We run arc welding cells that make steel brackets and frames, and we need a new welding set for them. It consists of a six-axis through-arm welding robot with its wire feeder, torch and power source.

1. Volume: 1,000 sets a year. Aim for a factory cost below €12,000 a set.
2. The robot carries 6 kg at its tool flange, torch included, and its wrist centre reaches 1,445 mm from the base axis.
3. The wrist holds a static load of 10 N m across the tool axis and 6 N m about it.
4. The base, shoulder and elbow turn at 200°/s or more, the wrist joints at 350°/s or more.
5. The wire tip returns to a taught point within ±0.1 mm.
6. The base turns through at least 300°, the tool through at least 360°.
7. If the control fails, base, shoulder and elbow are still stopped mechanically at the ends of their travel.
8. The robot stands on our cell's floor plate, which has four M16 threads on a 330 mm square. The shoulder pivot is at most 500 mm above the plate, so that the arm reaches low work.
9. The robot weighs at most 170 kg with feeder and torch, because of our hoists.
10. Our controller feeds the joint motors at 200 V. Their ratings may total 3.2 kW.
11. The power source gives 350 A at 60 % duty from 400 V three-phase mains. It parks in a bay 300 mm wide, 760 mm deep and 700 mm high.
12. The torch takes 1.2 mm wire and our stocked M6 × 28 contact tips. It passes 20 l/min of argon from 0.2 bar at the torch.
13. Base, shoulder and elbow gears can be greased without taking off a cover.
14. Everything works indoors among weld spatter and grinding dust.

# The design

**Reach, and what the shoulder has to hold**

I set the shoulder pivot 185 mm ahead of the base axis and 445 mm above the floor. The lower arm is 580 mm long. The forearm axis lies 200 mm off the elbow pivot and runs 650 mm to the wrist centre, so the stretched reach is 185 + 580 + √(200² + 650²) = 1,445 mm.

The shoulder is the hardest-worked joint. The wrist's 10 N m lets the payload's centre lie 170 mm beyond it, so the payload alone asks 6 × 9.81 × 1.43 = 84 N m. With my estimated link masses and the feeder, the stretched arm asks about 536 N m. A 750 W motor gives 3.6 × 121 × 0.8 = 348 N m, so it would need a balancing spring that works over 245° of swing. I take a 1.2 kW motor without a balancer: 5.7 × 121 × 0.8 = 550 N m. The margin is thin, and acceleration has to come out of the 1,500 N m peak.

Backlash decides the gear type. A planetary gearbox with 3 arcmin of play would let the wrist move 0.00087 × 1,445 = 1.3 mm. I use two-stage cycloidal reducers of 121:1 on the first three axes, and their own angular contact bearings carry the arm. Axes 1 and 2 share one reducer size and one motor frame, which serves the cost aim.

The elbow has a 750 W motor and 230 N m. With every estimated mass at its full distance it needs about 180 N m. Axis 1 carries no gravity load. At an estimated 87 kg m² its 1,030 N m peak reaches 200°/s in about 0.3 s.

At the floor, the shoulder's 1,500 N m peak pulls hardest over a diagonal: 1,500 / 0.467 = 3.2 kN on one M16 anchor. Six M12 bolts on a 90 mm circle hold the lower arm by friction. At the same peak each needs 1,500 / (6 × 0.045 × 0.15) = 37 kN of preload. Class 8.8 gives about 40 kN at best, so I call for 10.9. The elbow's six M8 on a 56 mm circle need 610 / (6 × 0.028 × 0.15) = 24 kN. Even 12.9 gives only about 29 kN at best, and the scatter of tightening can take a third of that, so that joint still needs a friction shim.

**A torch cable through the arm**

The feeder rides behind the elbow and turns with it, so the wire runs straight through axis 4. On the floor, the torch cable would have to bend across shoulder and elbow as well. The feeder is at welding voltage, so it stands on a 3 mm acetal sheet, with bushes round its screws.

Axis 4 is a hollow strain wave unit of 50:1, driven by a 300 W motor through a 5:3 belt. A 46 mm guide tube bore holds a 30 mm liner with the 26 mm torch cable inside. The 8 mm between liner and tube takes the two 7 mm leads of the wrist motors.

A closed forearm tube would have to enclose the cable and two 40 mm motors. I make the forearm one-sided, with a beam beside an open cable. The price is an off-centre mass: 14 kg at 0.1 m adds about 14 N m. With 12 N m from the wrist and its load, axis 4 needs 26 of its rated 42 N m.

Axis 5 has a 100 W motor, a 4:3 belt and a 50:1 strain wave unit, giving 14.5 N m. The load takes 10 and the wrist's own weight about 2.

For axis 6, a motor in the wrist would bring a moving lead across axis 5 and 0.65 kg at the arm's end. I keep a second 100 W motor in the forearm. It drives through a 3:1 belt, a shaft along axis 5, 2:1 bevels and a 7:1 spur stage, 42:1 in all. That gives 0.32 × 42 × 0.8 = 10.7 N m round a 40 mm bore.

The spur stage needs care. Play of 0.03 mm at 42 mm radius moves a wire 139 mm off the axis by 0.1 mm, or ±0.05 mm. An eccentric sleeve therefore sets the spur mesh from outside, and a shim then sets the bevels without disturbing it.

**Turning the base without winding up its cables**

The harness crosses axis 1 as two flat bands that roll round the hub in a U-bend of 62 mm radius, 6.2 times the thickest strand. At 7.5 diameters the upper strand would reach 20 + 150 + 5 = 175 mm, and the room under the turret ends at 167 mm. A base 10 mm taller would cure that within the height limit, but costs iron and low reach, so I ask for robot cable rated for 6 diameters.

A 42 mm conduit takes the upper motors' leads along the lower arm. At the rear limits of shoulder and elbow it bends to an estimated 50–60 mm, so it is a soft corrugated sheath round loose leads. That is only about 5 diameters of its 11 mm lead, so a longer free loop or narrower limits must come before release.

A steel lug under the turret meets a block on the base at about ±171°. The block lies between the shoulders of a notch, so its screws don't take the blow. Urethane buffers on the lower arm stop axes 2 and 3, each 2.5° past its limit.

**Castings, plates and turned pieces**

The base stands still, so it is grey iron. The moving housings are A356. In iron, each 10 kg of them would become 27 kg, and the turret alone would use up the 17 kg still in hand. All are sand cast: cores form the gear rooms and cable ways, and at 1,000 a year patterns cost far less than large dies. The process asks for about 1.5° of draft and 3 mm of stock on most machined seats, 1.5 mm on covers.

Covers are laser-cut 3 mm steel wherever flat will do. Pinions are case-hardened 16MnCr5. The ring gear is tempered 42CrMo4, hobbed last so that no heat treatment distorts it. Motors, reducers, belts, bevels, feeder, shock sensor and seals are bought.

**Cooling 350 A in a narrow box**

Output is 350 × 31.5 V = 11 kW. The bay's width settles the layout: two 80 mm fans side by side blow into a 200 mm wide extruded heat sink low in the case. Its 16 fins have 16 × 2 × 0.0695 × 0.27 = 0.6 m², and I estimate 50 K above the air, still to be tested.

The DC link is two 1.5 mm copper plates with 1 mm of PET between them, lying directly on the switching modules, so the pulsed current has a short loop. The case is bent sheet. The front is one PC-ABS moulding, since a single tool forms the raked face, socket openings and screw wells.

**Building and greasing it**

The turret, its hub and the axis 1 reducer go into the base as one unit, and the carrier is bolted down through the motor's bore. Lower arm, elbow and forearm follow. The wrist is built and its gears are set on the bench. A two-pin gauge in 3 mm holes zeroes each joint. Shoulder and elbow have grease plugs on both sides of their gears. Axis 1 is filled from the connector plate and sheds old grease at the turret's side plate.

**Check against the brief**

- Volume and cost: not costed; the bought parts must be quoted first. Sand castings, shared reducers and motors, and flat plates serve the aim.
- Payload and reach: reach met at 1,445 mm. Payload to be tested: the estimated masses ask about 536 of 550 N m, so I will weigh the first arm, and lighten it if it asks more.
- Wrist load: met, with about 12 of 14.5 N m across the tool axis and 6 of 10.7 about it.
- Speed: met, with 240, 240 and 230°/s for 200, then 430, 430 and 630°/s for 350.
- Repeatability: not shown; the joints' errors at the wire tip must be summed, then tested.
- Travel: met, 340° at the base for 300° and 410° at the tool for 360°.
- Mechanical stops: fitted on all three axes; missed at the base, not shown at shoulder and elbow, where the blow must be worked out against buffers and blocks, then tested. A full-speed crash of axis 1 carries about ½ × 87 × 4.19² = 760 J, more than its pads absorb, so lug and block are renewed afterwards. Nothing yet shows that the lug won't shear off and let the arm swing on, so before release this stop must be changed to absorb the whole blow and hold. Still to be worked out are a buffer that gives way over some 30 mm, for which the base can spare about 9° of travel at each end, and a lug, block and turret pocket that bear its force. With the motor still pushing, that averages 760 / 0.03 + 1,030 / 0.184 = 31 kN. The model doesn't have this change yet: it still shows the present lug and block. Axes 4 to 6 have no hard stops; only the controller limits them.
- Floor plate and shoulder height: met, four M16 on 330 mm, and 445 of 500 mm.
- Mass: estimated at 153 kg, to be weighed.
- Motor supply: met, 0.75 + 1.2 + 0.75 + 0.3 + 2 × 0.1 = 3.2 kW at 200 V.
- Power source: 350 A at 60 % duty to be tested. Size met at about 259 × 685 × 596 mm with the panel flap shut; opened, the flap reaches past the bay's front. Whether the 75 mm left in depth takes plugs and fan air is to be worked out.
- Wire, tip and gas: wire and tip met, M6 × 28 with a 1.4 mm bore. Gas is estimated at 40 l/min, to be tested.
- Greasing: met on all three joints.
- Spatter and dust: lip seals, O-rings and covers are in place; to be tested. The power source's fans still need a dust filter, and the cooling must be tested with it.

Two smaller risks remain. The panel board has no ground pour and must get one. The turret cover may hold a small shrink void, which carries no load. I will X-ray it and the root of the turret's buffer block on the first castings, and change the feeding if either is unsound.

design.py (build123d, millimetres) builds the pieces and their assembly, and ends with product, the parts list, where each made piece names the folder of its shop programs. Its other words: bodies: what moves as one, the first standing still; joins: how the copies of a body hold; joints: a tree, each at 0 in the pose drawn; holds_by: the pair that keeps a setting, or hand, or load; stops: copies that meet at the end of a range; couples: gears, screws, belts and cables; cables: drawn only; order: each copy with the way it comes from, and how far; show: about six seconds of the product at work; stands: false if it is held, hung or bolted down; mounted: what a wall, door or bench holds; beside: lies by the product; planet: wheels on a carrier; part_of: the larger machine; yearly: how many are made in a year; spec: the ratings, loads, sizes and flows of such a product; drives: what moves each axis; tools: tool points with their payload; unit: two parts of one bought reducer or screw. Part 1 of 6:

FILE: design.py
"""Six-axis through-arm arc welding robot (6 kg, 1445 mm reach) with feeder, torch and power source."""
import math
from functools import cache
from typing import NamedTuple

from build123d import *


CUT, KEEP = Mode.SUBTRACT, Mode.INTERSECT


class Servo(NamedTuple):
    """AC servo motor. Its flange face is z = 0 and its shaft points to -z."""
    square: float
    flange: float
    pilot: float
    circle: float
    screw: int
    shaft: float
    shaft_length: float
    stator_end: float
    brake_end: float
    encoder_end: float


class Cycloid(NamedTuple):
    """Two-stage cycloidal reducer. Its output face is z = 0 and its motor stands toward +z."""
    outside: float
    circle: float
    screw: int
    screw_length: int
    pilot: float
    bore: float
    carrier: float
    bolt_circle: float
    bolt: int
    bolt_length: int
    flange_from: float
    flange_to: float
    length: float
    module: float
    face: float


class Bolts(NamedTuple):
    """A pattern of like screws: heads bear at seat on the side way, and the tapped piece begins at face."""
    frame: Location
    way: str
    seat: float
    face: float
    points: list
    d: float
    length: float


def polar(radius, angle, centre=(0, 0)):
    return centre[0] + radius * math.cos(math.radians(angle)), centre[1] + radius * math.sin(math.radians(angle))


def ring(circle, count, start=0, centre=(0, 0)):
    return [polar(circle / 2, start + k * 360 / count, centre) for k in range(count)]


def grid(us, vs):
    return [(u, v) for u in us for v in vs]


def rect(u0, u1, v0, v1, r=0):
    """An outline is a list of circles (u, v, r) that a band wraps anticlockwise; a negative r is a hollow corner."""
    return [(u0 + r, v0 + r, r), (u1 - r, v0 + r, r), (u1 - r, v1 - r, r), (u0 + r, v1 - r, r)]


def square(side, r=0, centre=(0, 0), turn=0):
    return [(*p, r) for p in ring((side - 2 * r) * math.sqrt(2), 4, 45 + turn, centre)]


def moved(points, centre, turn=0):
    """Points or circles, turned about the origin and then carried to a centre."""
    return [(*polar(math.hypot(u, v), math.degrees(math.atan2(v, u)) + turn, centre), *r) for u, v, *r in points]


def struck(buffer, circles, pivot, centre, turn):
    """Corners of the block that a buffer meets squarely when the arm has turned so far; circles count from the middle of the buffer's tip."""
    x, _, z, slant, height = buffer
    return moved(moved(moved(circles, (height, 0)), (x - pivot[0], z - pivot[1]), 90 - slant), centre, turn)


def keyed(d):
    """The outline of a socket's barrel with the nose that keeps it from turning in its panel."""
    return [(0, 0, d / 2), (d / 2 + 0.9, -3, -1), (d / 2 + 1.2, 0, 2), (d / 2 + 0.9, 3, -1)]


# ---------------------------------------------------------------- Axes and pose
SHOULDER = (185, 445)  # axis 2: ahead of axis 1, above the floor
LOWER_ARM_LENGTH = 580
ELBOW_OFFSET = 200
FOREARM_LENGTH = 650
FLANGE_DISTANCE = 95
LEAN_BACK, FOREARM_RISE, WRIST_BEND = 29, 33, 100
SHOULDER_RANGE, ELBOW_RANGE, OVERRUN = (-90, 155), (-155, 80), 2.5  # from upright, from square; each buffer touches so far past its limit

FLOOR = Location()  # frame of base and turret
LOWER = Pos(SHOULDER[0], 0, SHOULDER[1]) * Rot(0, -LEAN_BACK, 0)  # z along the lower arm
UPPER = LOWER * Pos(0, 0, LOWER_ARM_LENGTH) * Rot(0, LEAN_BACK - FOREARM_RISE, 0) * Pos(0, 0, ELBOW_OFFSET)  # x is axis 4
WRIST = UPPER * Pos(FOREARM_LENGTH, 0, 0) * Rot(0, WRIST_BEND, 0)  # y is axis 5, x is axis 6
ARM_TOP, ELBOW_AXIS, WRIST_AXIS = (0, LOWER_ARM_LENGTH), (0, -ELBOW_OFFSET), (FOREARM_LENGTH, 0)

# ---------------------------------------------------------------- Shop sizes
STOCK, COVER_STOCK, DRAFT = 3, 1.5, 1.5  # castings
PLAY, PRESS, LIP_PRESS, LEAD_IN = 0.04, 0.04, 0.4, 0.5
BEARING_FIT = 0.008  # k5 and m5 journals, N7 bores
PLATE, MOTOR_PLATE = 3, 4  # steel sheet
PITCH = {3: 0.5, 4: 0.7, 5: 0.8, 6: 1, 8: 1.25, 10: 1.5, 12: 1.75, 16: 2}
TAP_DRILL = {3: 2.5, 4: 3.3, 5: 4.2, 6: 5, 8: 6.8, 10: 8.5, 12: 10.2}
CLEARANCE = {3: 3.4, 4: 4.5, 5: 5.5, 6: 6.6, 8: 9, 10: 11, 12: 13.5, 16: 18}
COUNTERBORE = {3: 6.5, 4: 8, 5: 10, 6: 11, 8: 14, 10: 18, 12: 20, 16: 34}
HEAD = {3: (5.5, 2.5), 4: (7, 3), 5: (8.5, 4), 6: (10, 5), 8: (13, 6), 10: (16, 8), 12: (18, 10), 16: (24, 14)}  # ISO 4762: head, key

# ---------------------------------------------------------------- Drives
MAIN_MOTOR = Servo(130, 12, 110, 145, 8, 22, 30, 102, 136, 176)  # 1.2 kW
TURRET_MOTOR = MAIN_MOTOR._replace(stator_end=86, brake_end=120, encoder_end=160)  # 750 W in the same frame
ELBOW_MOTOR = Servo(80, 8, 70, 90, 6, 16, 24, 80, 112, 142)  # 750 W
ROLL_MOTOR = Servo(60, 6, 50, 70, 4, 14, 24, 62, 86, 104)  # 300 W
WRIST_MOTOR = Servo(40, 6, 30, 46, 4, 8, 25, 50, 74, 92)  # 100 W
FLYING_LEAD = (-9, 0, WRIST_MOTOR.encoder_end + 3)  # a wrist motor has no socket: its lead leaves the end face, and goes through its hole ahead of it
MAIN_GEAR = Cycloid(188, 168, 8, 35, 152, 138, 120, 90, 12, 80, 8, 34, 62, 1.5, 8)
ELBOW_GEAR = Cycloid(134, 121, 5, 25, 108, 98, 84, 56, 8, 65, 7, 27, 46, 1, 7)
CORD, GLAND_W, GLAND_DEPTH = 1.5, 2, 1.2  # O-rings at the motors and the torch neck, squeezed 20 %
SUN_TEETH, CRANK_TEETH, RING_PINS = 12, 36, 40
SHIFT, BACKLASH = 0.4, 0.08  # of the 12-tooth pinions and their wheels
WRIST_BACKLASH = 0.01  # at each tooth of the axis 6 gears; the eccentric sleeve sets the spur mesh, and then a shim the bevels
CYCLOID_RATIO = 1 + RING_PINS * CRANK_TEETH // SUN_TEETH
BELT_PITCH, BELT_BACK = 3, 1.3  # 3M belts
GROOVE_D, GROOVE_DEPTH, GROOVE_MOUTH, GROOVE_TIP, RIM_STOCK = 1.8, 1.22, 2.4, 0.25, 0.4  # 3M groove: round root, flared flanks, radius at the tips
ROLL_PULLEYS, BEND_PULLEYS, TWIST_PULLEYS = (48, 80), (36, 48), (18, 54)  # teeth at the motor and at the axis
FLAT, GRUB, GRUB_THREAD = 0.5, (3, 4), 8  # depth of a shaft's flat; the set screw that bears on it
KEY_WIDTH, KEY_RISE, KEY_LENGTH = {22: 6, 16: 5, 14: 5, 8: 2}, 0.4, 8  # DIN 6885 keys: width by shaft, the share that stands proud, length in the wrist
KEY_FIT = 0.02  # a key sits so much tight in its P9 seat, and so much free in its hub
KEY_SLOT_PLAY = 0.06  # an input pinion's D10 slot is so much wider than the motor's DIN 6885 key
CARRIER_PIN_AT, TOOL_PIN_AT = -58, 105  # angles of the dowels in a reducer's carrier and in the tool flange
DIAMOND_WAIST, DIAMOND_ANGLE = 0.85, 60  # a diamond pin's width across its relief, as a share of its diameter; angle between its flats
DIAMOND_HEAD, DIAMOND_END = {4: 5, 6: 8, 8: 10, 10: 12}, 0.2  # its head, by its shank; the room beyond its tip
DIAMOND_FIT = 0.02  # its r6 shank is so much tight in an H7 hole, and its f6 lands so much free
ZERO_HOLE = (3, 4)  # diameter and depth of the reamed holes for the zeroing gauge
GREASE_GROOVE = (6, 3)  # width and depth of the groove from a port to the bore of a reducer's carrier
WAVE_RATIO, BEVEL_TEETH, RING_TEETH = 50, (15, 30), 84

# ---------------------------------------------------------------- Base
BASE_R, BASE_H, BASE_BORE, BASE_FLOOR = 178, 146, 330, 12
ANCHOR_PITCH, FOOT_R, FOOT_ROOT, FOOT_H = 330, 27, (84, 70), 22
REAR_FACE, REAR_HALF, REAR_H = -309, 112, 126
REAR_WINDOW = rect(-82, 82, 26, 98, 10)
SIDE_BOSS = (20, 15 - REAR_HALF)  # inside the wall, behind each thread for the transport bracket: diameter, face
BATTERY_BOX, BATTERY_WELL, BATTERY_TOP = rect(-297, -212, -92, 92, 8), rect(-286, -223, -72, 72, 6), 158
AXIS_1_FACE = 31
STOP_BLOCK = (152, 194, 48, 131, 148.5)  # back, front, half width, underside, top
STOP_NOSE, STOP_PAD = 11, (16, 6)  # half width of the block's nose; side and thickness of the pad on each flank
FOOT_FLAT, DRUM_PAD = 4, (rect(160, 182, -16, 16, 3), 24)  # depth of the datum flat on each foot's tip; plan and height of the pad
GREASE_INLET, INLET_SPOT, INLET_FLOOR = (0, -78, 21), 14, 6.5  # the axis 1 hose's port in the reducer's boss
INLET_FROM, INLET_SLANT, INLET_WAY = (0, -46), 35, 39  # the drilling from under the carrier to that port
TRUNK_CLAMP = (-244, -228, rect(-68, 68, BASE_FLOOR, 94, 3))  # rear, front, outline
SLIDE_RING, TRUNK_GUARD, GUARD_WALL, GUARD_CORNER = (200, 302, PLATE), (238, 132), 1.5, 6  # bore, outside, thickness; outside and top of the drum round the hub
GUARD_FOOT, HOSE_HOLE, ELBOW_TURN = BASE_FLOOR + PLATE, (0, 28, 10), -50  # the grease hose passes the drum between the two bands
# The harness crosses axis 1 as two flat bands, one round each side of the hub: socket, offset in it, side, radius, diameter
TRUNKS = [("signal", 0, 1, 125, 9), ("power", -5, 1, 135, 10), ("power", 5, 1, 145, 10), ("weld", 5, -1, 125, 10), ("weld", -5, -1, 135, 10), ("gas", 0, -1, 143, 6)]
LOOP_R, LOOP_AT, LOOP_LOW, BAND_SIDE = 62, 60, GUARD_FOOT + 5, 6  # the rolling bend: radius, angle from ahead, lower strand; each band's place in the turret's clamp

# ---------------------------------------------------------------- Turret
DISC_R, DISC_FROM, DISC_TO = 200, 150, 178
TUB_R, TUB_TOP, TUB_WALL, TUB_RIM = 188, 285, 9, 17
TUB_FLATS = [(-200, -128), (96, -128), (108, 0), (96, 200), (-200, 200)]
TUB_FLOOR, HATCH_FRONT, COVER_FRONT = 182, 76, 90
HUB_D, HUB_FLANGE, HUB_SPIGOT, MOTOR_WELL, MOTOR_1_FACE = 196, 236, 184, 172, 151
AXIS_2_FACE, MOTOR_2_FACE, BARREL_D = -149, 10, 192
SHOULDER_FACE = AXIS_2_FACE + MAIN_GEAR.flange_to
UPRIGHT = [  # height, then the plan's corners: rear right, front right, front, skirt
    (172, [(108, -54, 14), (162, -44, 26), (160, 0, 37), (108, 112, 14)]),
    (228, [(108, -54, 14), (162, -44, 26), (160, 0, 37), (108, 104, 14)]),
    (284, [(108, -54, 14), (164, -44, 26), (164, 0, 35), (108, 74, 14)]),
    (320, [(110, -60, 14), (190, -52, 26), (204, 0, 24), (109, 34, 14)]),
    (356, [(112, -74, 14), (226, -66, 26), (252, 0, 15), (110, 8, 13)]),
    (392, [(114, -84, 14), (244, -72, 26), (265, 0, 12), (110, 0, 12)]),
    (444, [(114, -86, 14), (246, -72, 26), (266, 0, 11), (109, 0, 11)])]
SIDE_BOX = [(-66, 226, 20), (-12, 204, 20), (64, 203, 20), (106, 238, 20), (106, 264, 20), (-66, 264, 20)]
SIDE_ROOT, SIDE_FACE, CONDUIT_D = -100, -197, 42
COWL_AT, COWL_TURN, COWL_H, COWL_ROOF, COWL_EAR = (85, 254), 34, 53, 6, 6  # the cowl leads the conduit out beyond the plane in which the lower arm swings
COWL, COWL_EARS = [(0, -22, 31), (20, 37, 11), (-20, 37, 11)], grid((-37, 37), (0,))
COWL_ROOM, COWL_GRIP = [(0, -22, 23), (0, 40, 23)], 36  # its channel, and the middle of the groove for the clamping grommet
TURRET_BLOCK = [(118, 240, 5), (170, 240, 5), (152, 270, 5), (118, 270, 5)]
BARREL_LAND, LAND_FACE = [(*polar(31, 50, SHOULDER), 70)], -72
LUG_FOOT, LUG_NOSE, LUG_FROM, LUG_TO = [(-181, -26, 11), (-181, 26, 11)], rect(-191.5, -177, -10, 10, 1), 133, 164
LIFTING_POINTS = [(SHOULDER[0], -30, 541), (-40, -168, 282), (-70, 192, 284)]  # M10 for eye bolts on barrel, side box and tub
HARNESS_HOLE, HARNESS_CLAMP, HARNESS_GRIP = rect(-153, -117, -30, 30, 8), rect(-158, -112, -34, 34, 4), (LOOP_LOW + 3 * LOOP_R, 220)
JUNCTION, JUNCTION_TOP = rect(-88, 74, 70, 152, 16), TUB_FLOOR + 24
JUNCTION_PLUGS = {"power": (-60, 128, 44, 205), "signal": (-26, 92, 34, 190), "feeder": (-70, 84, 18, 250),  # angled plugs: place, diameter, heading
                  "axis 1": (-20, 137, 28, 10), "axis 2": (58, 135, 28, -65), "arm": (34, 103, 44, -45)}
LEADS = {1: 11, 2: 13, 3: 11, 4: 8, 5: 7, 6: 7}  # hybrid leads with phases of 1.5, 2.5, 1.5, 0.5 and 0.34 mm2, brake pair and screened encoder pairs
ARM_HARNESS_D, GREASE_OUTLET = 20, (-24, 236, 14)  # the leads of axes 3 to 6 in one sleeve; the bulkhead at which axis 1 sheds its old grease
PLUG_AT, PLUG_HOLE = (-108, 232), 24
LEAD_OUT, LEAD_HOLE, LEAD_WALL = Plane((137, 55, 303), z_dir=(2, 4, 3)).location, 20, 9  # the axis 2 motor's lead
PLUG_FACE = TUB_FLATS[0][1]
COVER_T, DOME = 4, (160, 124, 326)  # foot and crown diameters, top
COVER_SPOT = 1  # depth of the spot faces under the cover's screws

# ---------------------------------------------------------------- Lower arm
ARM_SIDE = [(0, 0, 72), (205, 215, -200), (125, 450, -120), (*ARM_TOP, 58), (-88, 526, 30), (-92, 66, 30)]
ARM_FRONT = [(-108, -100, 8), (-40, 470, -60), (-119, 535, 30), (-97, 670, 8), (-116, 670, 8), (-194, 598, -70), (-155, 476, 40), (-95, 140, 100), (-138, -38, 45)]
ARM_PARTING, ARM_FACE, ARM_RELIEF, ARM_EDGE = -112, -193, 208, 8
AXIS_3_FACE, RECESS = -95, 3
CHANNEL = rect(-100, -14, 10, 580, 14)
CHANNEL_DEPTH = [(-205, 22, 0), (-154, 165, 40), (-154, 520, 40), (-205, 620, 0)]
ARM_NOTCH, NOTCH_FLOOR = [(-140, 506, 12), (-92, 506, 12), (-62, 560, 12), (-76, 650, 12), (-140, 650, 12)], -116  # the conduit crosses the rear wall here when axis 3 folds back
RIB_TOP, RIB_T, RIBS = -142, 10, (210, 290, 370, 450)
ARM_COVER_SIDES, ARM_COVER_ENDS = (-113, -1), (148, 478)
ARM_COVER = rect(*ARM_COVER_SIDES, *ARM_COVER_ENDS, 6)
CHANNEL_LIP, ARM_COVER_LIP = 3, 2  # radii of the edges that the conduit bears on as it swings
ARM_BUFFERS = [(14, ARM_PARTING, 172, 80, 36), (20, ARM_PARTING, 476, 72, 36)]  # seat, slant from the arm's length, height
REAR_BUFFERS = [(-123, -120, 300, OVERRUN - 90, 20), (-129, -120, 438, -68, 20)]
BUFFER_D, BUFFER_STUD = 28, 6
TURRET_ANVIL = [(146, 270, 4), (160, 241, 4), (200, 241, 4),
                *struck(ARM_BUFFERS[0], [(4, 11, 4), (4, -11, 4)], (0, 0), SHOULDER, -SHOULDER_RANGE[1] - OVERRUN)]  # the nose of the turret's block
CONDUIT_IN_ARM, SADDLE_RIBS = (-58, -167), RIBS[::2]  # the conduit is free to swing in the top of the channel

# ---------------------------------------------------------------- Elbow housing
DRUM_D, DRUM_REAR, DRUM_FRONT = 200, 70, 202
LEG = [(*ELBOW_AXIS, 71), (243, -311, -190), (176, -96, 14), (150, -40, 14), (84, -40, 10), (56, -105, -14), (-14, -131, 12)]
LEG_FACE, MOTOR_3_FACE, MOTOR_3_PAD = AXIS_3_FACE + ELBOW_GEAR.flange_to, 0, 112
CABLE_BOX = [(104, -33, 18), (141, -56, 18), (168, -16, 18), (170, 74, 18), (106, 62, 18)]
CABLE_BOX_FACE, CABLE_BOX_FLOOR = -165, -72
MOUTH_AT, MOUTH_SLANT, MOUTH_SIDE, MOUTH_WALL = (118.5, -55), 61, 49, 12  # the square notch by which the conduit enters
CABLE_MOUTH = moved([(-26, 0, MOUTH_SIDE / 2), (18, 0, MOUTH_SIDE / 2)], MOUTH_AT, MOUTH_SLANT)
LEG_ROOM = [(76, -160, 8), (140, -108, 8), (140, -50, 8), (98, -50, 8), (80, -120, -10), (72, -140, 8)]
LEG_BLOCK, LEG_BLOCK_FACE = struck(ARM_BUFFERS[1], [(5, 8, 5), (5, -22, 5), (34, -24, 6), (34, -10, 6)], ARM_TOP, ELBOW_AXIS, ELBOW_RANGE[1] + OVERRUN), -124
MOTOR_BOX_ROOM = rect(8, 84, -112, -56, 12)
MOTOR_4_ANGLE = -32
MOTOR_4_AT, MOTOR_BOX_R, MOTOR_BOX_FRONT = polar(124, MOTOR_4_ANGLE), 56, 186
FEEDER_PAD = -122
ROLL_UNIT = (170, 140, 136, 175, 195, 208)  # flange, pilot and output diameters; seat, front and output faces
ROLL_SHAFT, ROLL_BORE, ROLL_BEARING, ROLL_BELT = 60, 52, (60, 78, 10), (48, 60)
RETAINER, RETAINER_BORE = [(0, 0, 47)], 74
LEAD_ANGLE, LEAD_RADII, WRIST_LEADS = 120, (62, 19), [(0, 5, LEADS[5]), (0, -5, LEADS[6])]  # the wrist leads: in the rear wall and in the guide tube; side by side
WIRE_HOLE, MOTOR_3_HOLE = (*polar(LEAD_RADII[0], LEAD_ANGLE), 26), (96, -139, LEAD_HOLE)
COUPLING, COUPLINGS = (20, -132, -60), [(114, 42), (138, 46)]  # their couplings lie behind the elbow plate: diameter, from, to; places
DRUM_WINDOW, COUPLING_CLAMP = (102, 150, -34, 62), (28, -87, -69)  # from cable box to drum; the rubber block in its top that holds them: underside, from, to
BELT_COVER = [(0, 0, 97), (*MOTOR_4_AT, 55), (113, 31, -20)]  # its rim follows the hollow between drum and motor box
BELT_COVER_BACK, BELT_COVER_DOME = 40, 14
GUIDE_TUBE, GUIDE_BUSH = (50, 46, 42), (62, 5)  # outside, bore, rear end; outside and mouth radius
TORCH_CABLE_D, CABLE_LINER = 26, (30, 27, 8, 276)  # the liner parts the torch cable from the wrist leads: outside, bore, from, to
ROLL_HUB_D, ROLL_HUB_SPIGOT = 192, 62

# ---------------------------------------------------------------- Forearm
ROOT_FACE, ROOT_SEAT = 228, 246
ROOT_FLANGE = [(-116, -54, 12), (62, -50, 12), (52, 0, 26), (62, 50, 12), (-20, 70, 30), (-116, 92, 12)]
BEAM = [(258, 46, 18), (372, -78, -100), (*WRIST_AXIS, 52), (390, 81, 40), (258, 101, 18)]
BEAM_PARTING, BEAM_FACE, BEAM_INNER, BEAM_RIM = -121, -150, -113, 10
HOOD = [  # along the forearm: inner side, underside, top, corner radius
    (240, 46, 24, 114, 36), (295, 26, 24, 116, 36), (350, -4, 26, 116, 28), (405, -22, 22, 114, 24),
    (460, -66, 8, 99, 20), (515, -100, -6, 83, 12), (568, -116, -18, 67, 6)]
CHIN_PLAN = [(244, -118, 10), (330, -104, 24), (252, 40, 12), (244, 40, 10)]
MOUTH = rect(-46, 70, -30, 42, 10)
GALLERY, WIRE_WAY = rect(256, 408, 49, 103, 10), rect(-58, -10, 26, 76, 8)
HOOD_ROOM = [(420, rect(-130, -54, 30, 100, 10)), (500, rect(-130, -102, 10, 76, 8))]
CHIN_ROOM = [(264, -110, 8), (330, -106, 12), (306, -64, 8), (264, -64, 8)]
ROOT_ROOM = [(256, rect(-60, 27, 51, 102, 24)), (372, rect(-64, -22, 51, 102, 20))]
CHIN_RECESS = [(256, -24, 6), (296, -8, 22), (310, 14, 8), (256, 16, 6)]
MOTOR_5_AT, MOTOR_6_AT, MOTOR_5_FACE, MOTOR_6_FACE = (373, 76), (292, 78), -136, -146
BEND_UNIT = (82, 66, 62, -125, -141, -107)  # flange, pilot and output diameters; seat, front and output faces
BEND_BELT, TWIST_BELT = (-158, -146), (-170, -161)
SIDE_COVER_TOP, SIDE_COVER_BEVEL, SIDE_COVER_WALL = -177, 13, 4
BADGE_PANEL = [(262, 50, 7), (386, 44, 7), (386, 98, 7), (262, 96, 7)]

# ---------------------------------------------------------------- Wrist and torch
WRIST_HUB_D, WRIST_HUB_FROM, WRIST_HUB_TO = 96, -110, -26
WRIST_RING_D, WRIST_REAR, WRIST_FRONT, CAP_FRONT = 124, 18, 60, 88
OFFSET_SHAFT = (-(SUN_TEETH + RING_TEETH) / 2, 0)  # module 1
RING_GEAR, BEVEL_ROOM, BEVEL_BACK = (46, 56), 34, 21
SMALL_BEARING, CROSS_BEARING = (8, 22, 7), (8, 19, 6)  # 608 and 698
CIRCLIP = (16, 20, 1)  # DIN 472 for a bore of 19, as it lies in its groove
OFFSET_BEARINGS, CROSS_BEARINGS, BEARING_FLOAT = (21, 37), (-81, -155), 0.6  # where each begins; the outer cross bearing floats
ECCENTRIC, THROW, ECCENTRIC_WEB = (30, BEVEL_BACK, 45), 0.5, 19  # the offset shaft's sleeve: outside, from, to
ECCENTRIC_AT, PINION_ROOM = (OFFSET_SHAFT[0], THROW), 17
SETTING_FLAT, GREASE_FLAT = (12, 28.5, 36.5), 12.8  # on the sleeve: height over its axis, from, to; height of the flat that grease passes
LOCK_SCREW, LOCK_MOUTH = (5, 10), 22  # two set screws on the setting flat turn the sleeve and lock it; where their threads begin
LOCK_SPOT = (8, 37)  # diameter and level of the spot faces over them
LOCK_AT = moved(grid((0,), (-5.5, 5.5)), (sum(SETTING_FLAT[1:]) / 2, OFFSET_SHAFT[0]))
CROSS_BORES = [(44, -99.5), (26, -71.5), (17.5, -58)]  # diameter, floor
BEVEL_SHIM, SLEEVE_FLANGE, SLEEVE_END, SLEEVE_GLAND = (26.1, 32, 0.5), 3, -72.5, -95  # the cross shaft's bearing sleeve
CROSS_SEAL, CROSS_SEAL_AT = (10, 19, 7), -90
WRIST_PLUG, WRIST_PLUG_FACE, WRIST_PLUG_T = [(*OFFSET_SHAFT, 21), (OFFSET_SHAFT[0], 23.5, 5), (*OFFSET_SHAFT, 21), (OFFSET_SHAFT[0], -23.5, 5)], -38, 5
REAR_SEAL, FRONT_SEAL = (46, 56, 6), (80, 90, 7)
CROSS_ROLLER = (55, 84, 116, 58, 73)  # bore, race and outside diameters; from, to
CABLE_BORE, FLANGE_D, FLANGE_PILOT = 40, 80, 50
MOUNT, MOUNT_T, MOUNT_SPIGOT, BRACKET_W = [(0, 0, 42), (0, -56, 13)], 10, FLANGE_DISTANCE - 2, 20
BRACKET = [(105, -66, 0), (146, -62, 16), (196, -62, 16), (218, -68, 0), (218, -44, 0), (202, -48, 4), (182, -40, -14), (141, -40, -14), (121, -48, 4), (105, -44, 0)]
HOLDER, HOLDER_FROM, HOLDER_TO, BOOT_D = [(0, 0, 36), (0, -57, 13)], 218, 236, 54
CLAMP_D, CLAMP_FROM, CLAMP_TO = 40, 275, 315
NECK_D, NECK_WALL, NECK_FROM, NECK_LEGS, NECK_R, NECK_ANGLE = 16, 3.75, 280, (60, 75), 90, 45
NECK_SOCKET_D, NECK_SOCKET_TO, LINER_D, NECK_SEAL, NECK_JACKET, NECK_CHAMFER = 22, 311, 28, 284, 0.6, 1
NECK_PIN, NECK_PIN_AT, THRUST_PAD = (3, 6), 307, (4.8, 5)  # the pin keys the neck in its socket; ceramic pads keep the set screws dead
NOZZLE_D, NOZZLE_COLLAR, NOZZLE_BORE, NOZZLE_FROM, NOZZLE_END, INSULATOR_FROM = 22, 25, 16, 12, 72, -15
DIFFUSER_END, NECK_THREAD, COLLAR_THREAD, NOZZLE_THREAD, FINE = 51, 15, 14, 20, 1  # M14 x 1 and M20 x 1
TIP_FLATS, DIFFUSER_FLATS = (7, DIFFUSER_END + 3), (10, DIFFUSER_END - 8)  # across the spanner flats, and where they begin
BEND_CENTRE = Pos(NECK_FROM + NECK_LEGS[0], 0, -NECK_R)
TIP = WRIST * BEND_CENTRE * Rot(0, NECK_ANGLE, 0) * Pos(NECK_LEGS[1], 0, NECK_R) * Rot(0, 90, 0)  # z leaves the neck's end

# ---------------------------------------------------------------- Feeder and its conduit
SHELF_T, SHELF_REAR, SHELF_FRONT, SHELF_SIDES, SHELF_TOP = 5, -208, 34, (-66, 30), 16
FEEDER = (-192, -30, -60, 24, 26)  # rear, front, right, left, top
FEEDER_FLOOR = FEEDER_PAD + SHELF_T + PLATE
BUSH_T, BUSH_HOLE = 2, 8.4  # bushes that keep the welding voltage of the feeder's screws off the shelf
HOSE_D, HOSE_LIFT = 25, 15  # a braided sleeve with a bore of 22; its middle above a stay
STAY_T, STAY_W, STAY_H, TURRET_STAY_H, STAY_X = 3, 36, 18, 26, (-8, 31, 51)  # tip, riser, heel
STAYS = [(FLOOR, SIDE_FACE - COWL_H, (60, 268), COWL_TURN), (LOWER, ARM_FACE, (-82, 180), 0), (LOWER, ARM_FACE, (-72, 450), 0), (UPPER, CABLE_BOX_FACE, (156, 26), 162)]

# ---------------------------------------------------------------- Base fittings
SOCKETS = {"power": (52, 62, 40), "signal": (0, 62, 30), "weld": (-48, 74, 30), "gas": (-56, 40, 14), "grease": (22, 86, 14)}  # y, z, thread
BOARD_PLUG = (19, 0)
CONNECTOR_PLATE, SOCKET_PLAY = rect(-101, 101, 8, 116, 6), 0.4
BOARD, BOARD_T, BOARD_AT = (48, 138), 1.6, (-260, 0, 128)
BOARD_HOLES = grid((-18, 18), (-62, 62))
CELLS, CELL_PEGS, PEG_HOLE = grid((-13, 5), (26,)), [(6, -2.75), (-6, -49.23)], 2.64  # plus pins and pegs of the AA cell holders

# ---------------------------------------------------------------- Power source: x across, y from its front
WELDER = Pos(400, 800, 0) * Rot(0, 0, -20)
CASE_W, CASE_D, CASE_H, CASE_FLOOR, CASE_T = 250, 640, 544, 14, 1.5
BEZEL_D, BEZEL_KNEE, BEZEL_RAKE, BEZEL_T = 40, 280, 130, 3
BEZEL_FILLET = BEZEL_T / 2  # inside, where its top, floor and screw wells meet its walls
PANEL_SLANT = math.degrees(math.atan2(BEZEL_RAKE, CASE_H - BEZEL_KNEE))
PANEL = Pos(0, BEZEL_RAKE / 2, (BEZEL_KNEE + CASE_H) / 2) * Rot(90 - PANEL_SLANT, 0, 0)  # z leaves the sloping face
PANEL_OUTLINE, PANEL_WINDOW = rect(-100, 100, -140, 140, 8), rect(-86, 86, BEZEL_KNEE + 20, CASE_H - 20, 6)
KEYS = [(-72, 92), (-72, 64), (-72, 36), (-68, 0), (-68, -32), (-68, -64), (-46, -90), (-18, -90), (40, -90), (-22, 0), (0, 0), (22, 0), (8, 30), (62, 0), (74, 56), (68, 96)]
DISPLAYS, DISPLAY, KEY, DIAL = [(-34, 84), (26, 84)], (42, 24), 13, (16, -46)
PANEL_BOARD, PANEL_GAP, PANEL_PLUG = (168, 208), 9, (54, -52)
OUTPUTS, CONTROL_SOCKETS, BLANKS, SWITCH = grid((-72, 72), (86,)), grid((-68, -8), (176,)), grid((-22, 22), (86,)), rect(52, 74, 166, 218, 1)
SIDE_VENTS = [(y, 60 + 15 * k) for y in (96, 166, 256) for k in range(13)] + [(y, CASE_H - 34 - 15 * k) for y in (380, 448, 516, 584) for k in range(4)]
FRONT_SOCKET, INLET, DIAL_HOLE = 30, 40, 10
VENT, UPSTAND, FRONT_UPSTAND, LIP = (46, 5), 40, 56, (115, CASE_H - 28)
FANS, FAN, FAN_SLOT, INLET_AT = grid((-42, 42), (58,)), (80, 38), (72, 5.5), (70, 350)  # the fans blow straight into the heat sink's fins
FAN_SLOTS = [(x, z + 7.5 * (k - 3.5)) for x, z in FANS for k in range(8)]
REAR_FLANGE = (26, 46, CASE_H - 32)  # width, from, to
GUARD, GUARD_TOP, GUARD_T = [(-94, -132, 6), (0, 250, 398), (94, -132, 6), (94, 120, 6), (-94, 120, 6)], 21, 2
GUARD_HINGES, GUARD_PIVOT = (-45, 45), (128, GUARD_TOP + 3)
SINK_W, SINK_FROM, SINK_TO, SINK_TOP, SINK_BASE, SINK_FINS, FIN_T = 200, 330, 600, 105, 16, 16, 2
MODULES = {"Rectifier": [(-48, 555)], "IGBT module": grid((-48, 48), (450,)), "Diode module": grid((-48, 48), (370,)),
           "Precharge resistor": [(-48, 514)], "Bleed resistor": [(-48, 486)]}
CURRENT_SENSOR = (-96, 190, 84)  # the middle of its window
CAPACITORS, COILS = [(50, 508), (50, 562)], {"Transformer": (255, 110, 140), "Choke": (140, 80, 110)}  # y, depth, height
# The link is a laminated bus: minus plate, insulating sheet and plus plate lie on the bridges' terminals, and the capacitors stand on them
BUS = [(-57, 439, 5), (91, 439, 5), (91, 577, 5), (9, 577, 5), (-1, 483, -5), (-57, 473, 5)]
TERMINAL_TOP, BUS_T, BUS_GAP, BUS_MARGIN, BUS_CLEAR, BUS_SPACER, SNUBBER_TAB = SINK_TOP + 30, 1.5, 1, 3, 19, 10, 1
BUS_TOP, BUS_POSTS, BUS_WINDOW = TERMINAL_TOP + 2 * BUS_T + BUS_GAP, grid((20, 80), (535,)), (26, 450)
BRIDGE_POLES, CAPACITOR_POLES = {"Minus": (0, 0), "Plus": (22, 0)}, {"Minus": (-12, 0), "Plus": (12, 0)}


# ================================================================ Screw patterns
def carrier_points(gear, centre=(0, 0)):
    return [polar(gear.bolt_circle / 2, side + step, centre) for side in (0, 180) for step in (-30, 0, 30)]


def carrier_bolts(frame, axis, face, gear, centre=(0, 0)):
    return Bolts(frame, "+" + axis, face + gear.length, face, carrier_points(gear, centre), gear.bolt, gear.bolt_length)


def case_screws(frame, axis, face, gear, centre=(0, 0), extra=()):
    return Bolts(frame, "-" + axis, face + gear.flange_from + gear.screw + 1, face + gear.flange_to, ring(gear.circle, 16, 0, centre) + moved(extra, centre), gear.screw, gear.screw_length)


def motor_screws(frame, axis, face, motor, length, centre=(0, 0), turn=0):
    return Bolts(frame, "+" + axis, face + motor.flange, face, ring(motor.circle, 4, 45 + turn, centre), motor.screw, length)


def cover_screws(frame, way, face, points, d, length, thickness=PLATE):
    return Bolts(frame, way, face + (thickness if way[0] == "+" else -thickness), face, points, d, length)


def dowels(frame, way, face, points, d, length):
    """Dowels stand half their length out of the piece that they are pressed into."""
    return cover_screws(frame, way, face, points, d, length, length / 2)


def carrier_dowel(gear, frame=FLOOR, axis="z", face=0, centre=(0, 0)):
    """The seat centres a reducer's carrier, one dowel clocks it, and the bolts' friction carries the torque."""
    d = 10 if gear is MAIN_GEAR else 8
    return dowels(frame, "+" + axis, face, [polar(gear.bolt_circle / 2, -CARRIER_PIN_AT if axis == "y" else CARRIER_PIN_AT, centre)], d, 2 * d)


ANCHORS, ANCHOR_WASHER = Bolts(FLOOR, "+z", FOOT_H, 0, grid(*[(-ANCHOR_PITCH / 2, ANCHOR_PITCH / 2)] * 2), 16, 50), (17, 30, 3)
CONNECTOR_SCREWS = cover_screws(FLOOR, "-x", REAR_FACE, grid((-92, 0, 92), (17, 107)), 5, 12)
LID_SCREWS = cover_screws(FLOOR, "+z", BATTERY_TOP, grid((-287, -222), (-82, 82)), 4, 12)
BOARD_SCREWS = cover_screws(FLOOR, "+z", BOARD_AT[2], moved(BOARD_HOLES, BOARD_AT), 3, 8, BOARD_T)
STOP_SCREWS = cover_screws(FLOOR, "+z", STOP_BLOCK[3], grid((161,), (-33, 33)), 8, 25, 9)
TRUNK_SCREWS = cover_screws(FLOOR, "+z", BASE_FLOOR, grid((sum(TRUNK_CLAMP[:2]) / 2,), (-22, 35)), 5, 12, 6)
GUARD_SCREWS = cover_screws(FLOOR, "+z", BASE_FLOOR, ring(216, 4, 45), 4, 10, PLATE + GUARD_WALL)
SIDE_HOLES = Bolts(FLOOR, "-y", 2 - REAR_HALF, 2 - REAR_HALF, grid((-284,), (56, 86)), 5, 5)  # for the transport bracket
INLET_THREAD = Bolts(FLOOR, "+z", GREASE_INLET[2], GREASE_INLET[2], [GREASE_INLET[:2]], 6, 5)
DRESS_HOLES = {"Forearm": Bolts(UPPER, "-y", -128, -128, grid((237,), (-36, 16)), 4, 6),  # for the user's cable brackets
               "Forearm hub": Bolts(UPPER, "+z", ROOT_FACE, ROOT_FACE, [(0, -88)], 5, 7),
               "Wrist body": Bolts(WRIST, "+x", WRIST_FRONT - 1, WRIST_FRONT - 1, grid((-104,), (-26, -6, 14)), 3, 5)}
LIFTING_HOLES = [Bolts(FLOOR, "+z", z, z, [(x, y)], 10, 17) for x, y, z in LIFTING_POINTS]
AXIS_1_BOLTS = carrier_bolts(FLOOR, "z", AXIS_1_FACE, MAIN_GEAR)
CASE_1_SCREWS = case_screws(FLOOR, "z", AXIS_1_FACE, MAIN_GEAR)
MOTOR_1_SCREWS = motor_screws(FLOOR, "z", MOTOR_1_FACE, MAIN_MOTOR, 25)
HUB_BOLTS = cover_screws(FLOOR, "-z", DISC_FROM, ring(216, 8, 22.5), 10, 35, 16)
LUG_SCREWS = cover_screws(FLOOR, "-z", LUG_TO, grid(LUG_FOOT[0][:1], (-24, 24)), 8, 16, 5.5)
TURRET_COVER_SCREWS = cover_screws(FLOOR, "+z", TUB_TOP, [polar(179, a) for a in (70, 108, 146, 184, 214)] + grid((-80, -5, 70), (-119,)), 5, 12, COVER_T - COVER_SPOT)
SIDE_PLATE_SCREWS = cover_screws(FLOOR, "-y", SIDE_FACE, [(-74, 221), (-14, 194), (12, 194), (68, 193), (20, 274), (-73, 271)], 5, 12)
COWL_SCREWS = cover_screws(FLOOR, "-y", SIDE_FACE, moved(COWL_EARS, COWL_AT, -COWL_TURN), 5, 20, PLATE + COWL_EAR)
PLUG_SCREWS = cover_screws(FLOOR, "-y", PLUG_FACE, moved([(0, -22), (0, 22)], PLUG_AT), 4, 12, 5)
JUNCTION_SCREWS = cover_screws(FLOOR, "+z", TUB_FLOOR, [(-94, 96), (24, 158)], 4, 12, 4)
HARNESS_SCREWS = cover_screws(FLOOR, "+z", TUB_FLOOR, grid((-135,), (-41, 41)), 5, 12, 4)
AXIS_2_BOLTS = carrier_bolts(LOWER, "y", AXIS_2_FACE, MAIN_GEAR)._replace(length=85)
EXTRA_HOLES = ring(MAIN_GEAR.circle, 16, 180 / 16)[:2]  # two more screws at half pitch, which clock the case
CASE_2_SCREWS = case_screws(FLOOR, "y", AXIS_2_FACE, MAIN_GEAR, SHOULDER, EXTRA_HOLES)
MOTOR_2_SCREWS = motor_screws(FLOOR, "y", MOTOR_2_FACE, MAIN_MOTOR, 25, SHOULDER)
ARM_COVER_SCREWS = cover_screws(LOWER, "-y", ARM_FACE, grid((-107, -7), (162, 316, 468)), 5, 12)
SADDLE_SCREWS = cover_screws(LOWER, "-y", RIB_TOP, grid((CONDUIT_IN_ARM[0] - 32, CONDUIT_IN_ARM[0] + 32), SADDLE_RIBS), 5, 12)
AXIS_3_BOLTS = carrier_bolts(LOWER, "y", AXIS_3_FACE, ELBOW_GEAR, ARM_TOP)
CASE_3_SCREWS = case_screws(UPPER, "y", AXIS_3_FACE, ELBOW_GEAR, ELBOW_AXIS)
MOTOR_3_SCREWS = motor_screws(UPPER, "y", MOTOR_3_FACE, ELBOW_MOTOR, 20, ELBOW_AXIS)
ELBOW_PLATE_SCREWS = cover_screws(UPPER, "-y", CABLE_BOX_FACE, [(93, -18), (156, -54), (179, -12), (179, 22), (179, 52), (178, 82), (98, 69)], 5, 12)
SHELF_SCREWS = cover_screws(UPPER, "+z", FEEDER_PAD, grid((-12, 24), (-40, -14)), 6, 16, SHELF_T)
FEEDER_SCREWS = Bolts(UPPER, "-z", FEEDER_PAD - BUSH_T, FEEDER_FLOOR, grid((-176, -90), (-44, 10)), 6, 20)
FEEDER_PART_SCREWS = {"motor": cover_screws(UPPER, "+y", FEEDER[3], grid((-136, -104), (-48, 8)), 4, 12, 6),
                      "cover": cover_screws(UPPER, "-y", FEEDER[2] + 2, grid((-170, -82), (-56,)), 4, 16, 11),
                      "rolls": cover_screws(UPPER, "-y", 12, grid((-112,), (-28, 28)), 4, 10, 4)}
ROLL_CASE_SCREWS = cover_screws(UPPER, "+x", ROLL_UNIT[3], ring(156, 12, 15), 6, 25, 13)
ROLL_HUB_SCREWS = cover_screws(UPPER, "+x", ROLL_UNIT[5], ring(116, 8, 22.5), 6, 25, 13)
RETAINER_SCREWS = cover_screws(UPPER, "-x", DRUM_REAR, ring(86, 4, 45), 3, 8, 2)
MOTOR_4_SCREWS = motor_screws(UPPER, "x", DRUM_REAR, ROLL_MOTOR, 10, MOTOR_4_AT, MOTOR_4_ANGLE)
ROLL_SLOTS, WRIST_SLOTS = grid((-10, 10), (-41, 41)), grid((-31, 31), (0,))
PLATE_4_SCREWS = cover_screws(UPPER, "-x", DRUM_REAR, moved(ROLL_SLOTS, MOTOR_4_AT, MOTOR_4_ANGLE), 4, 12, MOTOR_PLATE)
BELT_COVER_SCREWS = cover_screws(UPPER, "-x", DRUM_REAR, [polar(88, a) for a in range(30, 300, 60)] + [polar(46, MOTOR_4_ANGLE, MOTOR_4_AT)], 4, 35, 26)
ROOT_BOLTS = Bolts(UPPER, "+x", ROOT_SEAT, ROOT_FACE, [(-62, -51), (62, -50), (62, 50), (-29, 29), (29, 29), (-36, -19)], 8, 30)
MOTOR_5_SCREWS = motor_screws(UPPER, "y", MOTOR_5_FACE, WRIST_MOTOR, 10, MOTOR_5_AT)
MOTOR_6_SCREWS = motor_screws(UPPER, "y", MOTOR_6_FACE, WRIST_MOTOR, 10, MOTOR_6_AT)
PLATE_5_SCREWS = cover_screws(UPPER, "-y", MOTOR_5_FACE, moved(WRIST_SLOTS, MOTOR_5_AT), 4, 10, MOTOR_PLATE)
PLATE_6_SCREWS = cover_screws(UPPER, "-y", MOTOR_6_FACE, moved(WRIST_SLOTS, MOTOR_6_AT), 4, 12, MOTOR_PLATE)
SIDE_COVER_SCREWS = cover_screws(UPPER, "-y", BEAM_FACE, [(249, 38), (384, 27), (522, -11), (696, 0), (560, 71.5), (426, 106.5), (249, 109)], 4, 16, 7)
BEND_CASE_SCREWS = cover_screws(UPPER, "-y", BEND_UNIT[3], ring(73, 8, 22.5, WRIST_AXIS), 3, 16, 10)
WRIST_SCREWS = cover_screws(WRIST, "+y", BEND_UNIT[5], [polar(26, side * a) for side in (-1, 1) for a in (72, 95, 118)], 4, 35, 27)
CAP_SCREWS = cover_screws(WRIST, "+x", CROSS_ROLLER[3], ring(104, 6, 30), 4, 35, 25)
SLEEVE_SCREWS = cover_screws(WRIST, "-y", CROSS_BORES[0][1], ring(36, 4, 45), 3, 10, BEVEL_SHIM[2] + SLEEVE_FLANGE)
WRIST_PLUG_SCREWS = cover_screws(WRIST, "-x", WRIST_PLUG_FACE, [ear[:2] for ear in WRIST_PLUG[1::2]], 4, 12, WRIST_PLUG_T)
FLANGE_SCREWS = cover_screws(WRIST, "+x", CROSS_ROLLER[3], ring(68, 6, 30), 4, 35, 28)
TOOL_SCREWS = cover_screws(WRIST, "+x", FLANGE_DISTANCE, ring(68, 6), 4, 16, MOUNT_T)
MOUNT_SCREWS = cover_screws(WRIST, "-x", FLANGE_DISTANCE + MOUNT_T, [(-5, -50), (5, -61)], 5, 16, 4.5)
HOLDER_SCREWS = cover_screws(WRIST, "+x", HOLDER_FROM, MOUNT_SCREWS.points, 5, 25, 13)
SENSOR_SCREWS = cover_screws(WRIST, "-x", HOLDER_FROM, ring(63, 4, 45), 4, 16, 8)
AXIS_1_DOWEL = carrier_dowel(MAIN_GEAR, face=AXIS_1_FACE)
AXIS_2_DOWEL = carrier_dowel(MAIN_GEAR, LOWER, "y", AXIS_2_FACE)
AXIS_3_DOWEL = carrier_dowel(ELBOW_GEAR, LOWER, "y", AXIS_3_FACE, ARM_TOP)
HUB_DOWEL = dowels(FLOOR, "-z", DISC_FROM, [(0, 108)], 8, 16)
ROLL_DOWEL = dowels(UPPER, "-x", ROLL_UNIT[5], [(58, 0)], 6, 12)
ROOT_DOWEL = dowels(UPPER, "+x", ROOT_FACE, [(0, -52)], 6, 12)
WRIST_DOWEL = dowels(WRIST, "-y", BEND_UNIT[5], [(26, 0)], 4, 12)
TOOL_DOWEL = dowels(WRIST, "+x", FLANGE_DISTANCE, [polar(34, TOOL_PIN_AT)], 4, 12)
MOUNT_DOWELS = dowels(WRIST, "-x", MOUNT_SCREWS.face, [(-y, z) for y, z in MOUNT_SCREWS.points], 4, 12)
HOLDER_DOWELS = dowels(WRIST, "+x", HOLDER_FROM, MOUNT_DOWELS.points, 4, 12)
BRACKET_PINS = [pins._replace(points=[p]) for pins in (MOUNT_DOWELS, HOLDER_DOWELS) for p in pins.points]  # a round and a diamond pin in each end
MOUNT_ROUND, MOUNT_DIAMOND, HOLDER_ROUND, HOLDER_DIAMOND = BRACKET_PINS
BRACKET_PIN_LINE = math.degrees(math.atan2(*[a - b for a, b in zip(*MOUNT_DOWELS.points)][::-1]))
DOWELS = [(HUB_DOWEL, "Turret"), (ROOT_DOWEL, "Forearm hub"), (MOUNT_ROUND, "Torch bracket"), (HOLDER_ROUND, "Torch bracket")]  # and what each is pressed into

# A diamond pin only clocks a joint: it is turned so that its relief points at the seat or the round dowel that centres it
DIAMOND_PINS = [(AXIS_1_DOWEL, "Base", CARRIER_PIN_AT), (AXIS_2_DOWEL, "Lower arm", CARRIER_PIN_AT), (AXIS_3_DOWEL, "Lower arm", CARRIER_PIN_AT),
                (ROLL_DOWEL, "Forearm hub", 0), (WRIST_DOWEL, "Wrist body", 0), (TOOL_DOWEL, "Tool flange", TOOL_PIN_AT),
                (MOUNT_DIAMOND, "Torch bracket", -BRACKET_PIN_LINE), (HOLDER_DIAMOND, "Torch bracket", BRACKET_PIN_LINE)]
PINS = DOWELS + [(pins, holder) for pins, holder, _ in DIAMOND_PINS]
# Each gear room has a port on either side of its gears, so that fresh grease drives out the old; axis 1 has hoses to both, from the connector plate and to the turret plate.
PLUGS = {"barrel": Bolts(FLOOR, "+z", SHOULDER[1] + 93, SHOULDER[1] + 93, [(SHOULDER[0], -60)], 6, 8),
         "shoulder": Bolts(LOWER, "-y", -181, -181, [(14, -38)], 6, 8),
         "elbow": Bolts(LOWER, "-y", -123, -123, [(0, LOWER_ARM_LENGTH + 8)], 6, 8),
         "wrist": Bolts(WRIST, "+z", 42, 42, [(16.5, OFFSET_SHAFT[0])], 6, 8),
         "ring": Bolts(WRIST, "+y", 58, 58, [(49, 0)], 6, 8),
         "leg": Bolts(UPPER, "-x", -68, -68, [(-42, ELBOW_AXIS[1])], 6, 8)}
PORTS = {**PLUGS, "hub": Bolts(FLOOR, "+z", MOTOR_1_FACE, MOTOR_1_FACE, [(0, -71)], 6, 8)}
GREASE_WAYS = {"hub": 52, "barrel": 34, "shoulder": 34, "elbow": 30, "wrist": 28, "ring": 16, "leg": 22}
GREASE_GROOVES = {1: [(0, 0), INLET_FROM], 2: [(0, 0), *PLUGS["shoulder"].points], 3: [ARM_TOP, *PLUGS["elbow"].points]}

CASE_INSIDE = CASE_FLOOR + CASE_T
SINK_SCREWS = cover_screws(WELDER, "-z", CASE_INSIDE, grid((-93, 93), (SINK_FROM + 20, SINK_TO - 20)), 5, 12, CASE_T)
COIL_SCREWS = {name: cover_screws(WELDER, "-z", CASE_INSIDE, grid((-55, 55), (y - 25, y + 25)), 5, 12, CASE_T) for name, (y, _, _) in COILS.items()}
MODULE_SCREWS = cover_screws(WELDER, "+z", SINK_TOP, [(x + side * 40, y) for places in MODULES.values() for x, y in places for side in (-1, 1)], 5, 12, 4)
BRIDGE_SCREWS = Bolts(WELDER, "+z", BUS_TOP + SNUBBER_TAB, TERMINAL_TOP, [p for at in MODULES["IGBT module"] for p in moved(BRIDGE_POLES.values(), at)], 5, 12)
CAPACITOR_SCREWS = Bolts(WELDER, "-z", TERMINAL_TOP, BUS_TOP, [p for at in CAPACITORS for p in moved(CAPACITOR_POLES.values(), at)], 5, 12)
POST_SCREWS = cover_screws(WELDER, "+z", TERMINAL_TOP, BUS_POSTS, 5, 8, BUS_T)
POLES = {pole: (BRIDGE_SCREWS.points + CAPACITOR_SCREWS.points)[k::2] for k, pole in enumerate(BRIDGE_POLES)}
FAN_HOLES = grid(*[(-35.75, 35.75)] * 2)
FAN_SCREWS = cover_screws(WELDER, "+y", CASE_D - CASE_T, [p for at in FANS for p in moved(FAN_HOLES, at)], 4, 10, CASE_T)
CURRENT_SCREWS = cover_screws(WELDER, "-z", CASE_INSIDE, moved(grid((-12, 12), (0,)), CURRENT_SENSOR), 5, 12, CASE_T)
CONTROL_SCREWS = cover_screws(WELDER, "+y", CASE_D - CASE_T, grid((-100, 20), (210, 360)), 4, 10, CASE_T)
HANDLES, STRAP, STRAP_T = (205, 600), rect(-117, 117, -20, 20, 4), 5  # a strap under each handle
HANDLE_SCREWS = cover_screws(WELDER, "-z", CASE_H, grid((-80, 80), HANDLES), 6, 20, CASE_T + STRAP_T)
STRAP_HOLES = [(x, 0) for x, y in HANDLE_SCREWS.points if y == HANDLES[0]]
SWITCH_SCREWS = cover_screws(WELDER, "-y", BEZEL_T, grid((63,), (158, 226)), 4, 10, BEZEL_T)
FEET = grid((-95, 95), (75, 612))
FOOT_SCREWS = cover_screws(WELDER, "+z", CASE_FLOOR, FEET, 5, 8, CASE_T)
CASE_HEM, CASE_SEAM = grid((56, 330, 624), (29,)), grid((200, 412, 624), (CASE_H - 17,))
CASE_REAR, CASE_FRONT = grid((624,), (280, 496)), grid((56,), (68, 268))
CASE_SCREWS = [cover_screws(WELDER, way, side * (CASE_W / 2 - CASE_T), CASE_HEM + CASE_REAR + more, 4.2, 9.5, CASE_T) for way, side, more in (("-x", -1, CASE_SEAM), ("+x", 1, []))]
EAR_SCREWS = [bolts._replace(points=CASE_FRONT, d=4, length=10) for bolts in CASE_SCREWS]
EARS = [Pos(side * (CASE_W / 2 - CASE_T - 2), *p) * Rot(0, 90 - 90 * side, 0) for side in (-1, 1) for p in CASE_FRONT]  # x points outward
BEZEL_SCREWS = [cover_screws(WELDER, "-y", y, grid((-108, 108), (z,)), 4.2, 9.5, BEZEL_T) for y, z in ((BEZEL_D, 42), (BEZEL_D + BEZEL_RAKE, CASE_H - 18))]
PANEL_SCREWS = cover_screws(WELDER * PANEL, "+z", 0, grid((-93, 93), (-130, 90)), 4, 12)
HINGE_SCREWS = cover_screws(WELDER * PANEL, "+z", 0, grid(GUARD_HINGES, (GUARD_PIVOT[0] + 7,)), 4, 16, 2 * PLATE)


def stay_place(frame, face, at, turn):
    """A conduit stay on the plate that covers a face; its y runs along the conduit."""
    return frame * Pos(at[0], face - PLATE, at[1]) * Rot(0, turn, 0) * Rot(90, 0, 0)


COWL_PLACE = stay_place(FLOOR, SIDE_FACE, COWL_AT, COWL_TURN)
STAY_FEET, STAY_EYE = grid((42,), (-8, 8)), [(21, 0)]
CLIPS = [stay_place(*stay) * Pos(0, 0, STAY_H if n else TURRET_STAY_H) for n, stay in enumerate(STAYS)]
STAY_SCREWS = [cover_screws(frame, "-y", face - PLATE, moved(STAY_FEET, at, -turn), 4, 12 if n else 16, STAY_T) for n, (frame, face, at, turn) in enumerate(STAYS)]
CLIP_SCREWS = [cover_screws(place, "+z", 0, STAY_EYE, 4, 12, 3) for place in CLIPS]
EARTH_SCREWS = {"robot": cover_screws(FLOOR, "-x", REAR_FACE, [(20, 36)], 5, 12),
                "chassis": cover_screws(WELDER, "+y", CASE_D - CASE_T, [(70, 300)], 5, 12, CASE_T),
                "cover": cover_screws(WELDER, "-y", BEZEL_D + BEZEL_RAKE + CASE_T, [(60, CASE_H - 19)], 5, 12, CASE_T),
                "side": cover_screws(WELDER, "-x", CASE_T - CASE_W / 2, [(560, 420)], 5, 12, CASE_T)}
LUG_T = 1
NUTTED = [(STAY_SCREWS[0], COWL_ROOF), *((bolts, PLATE) for bolts in STAY_SCREWS[1:]), *((bolts, STAY_T) for bolts in CLIP_SCREWS), *((bolts, LUG_T) for bolts in EARTH_SCREWS.values()),
          *((bolts, BEZEL_T * math.cos(math.radians(PANEL_SLANT))) for bolts in (PANEL_SCREWS, HINGE_SCREWS))]  # screws with lock nuts, and what lies under the nut
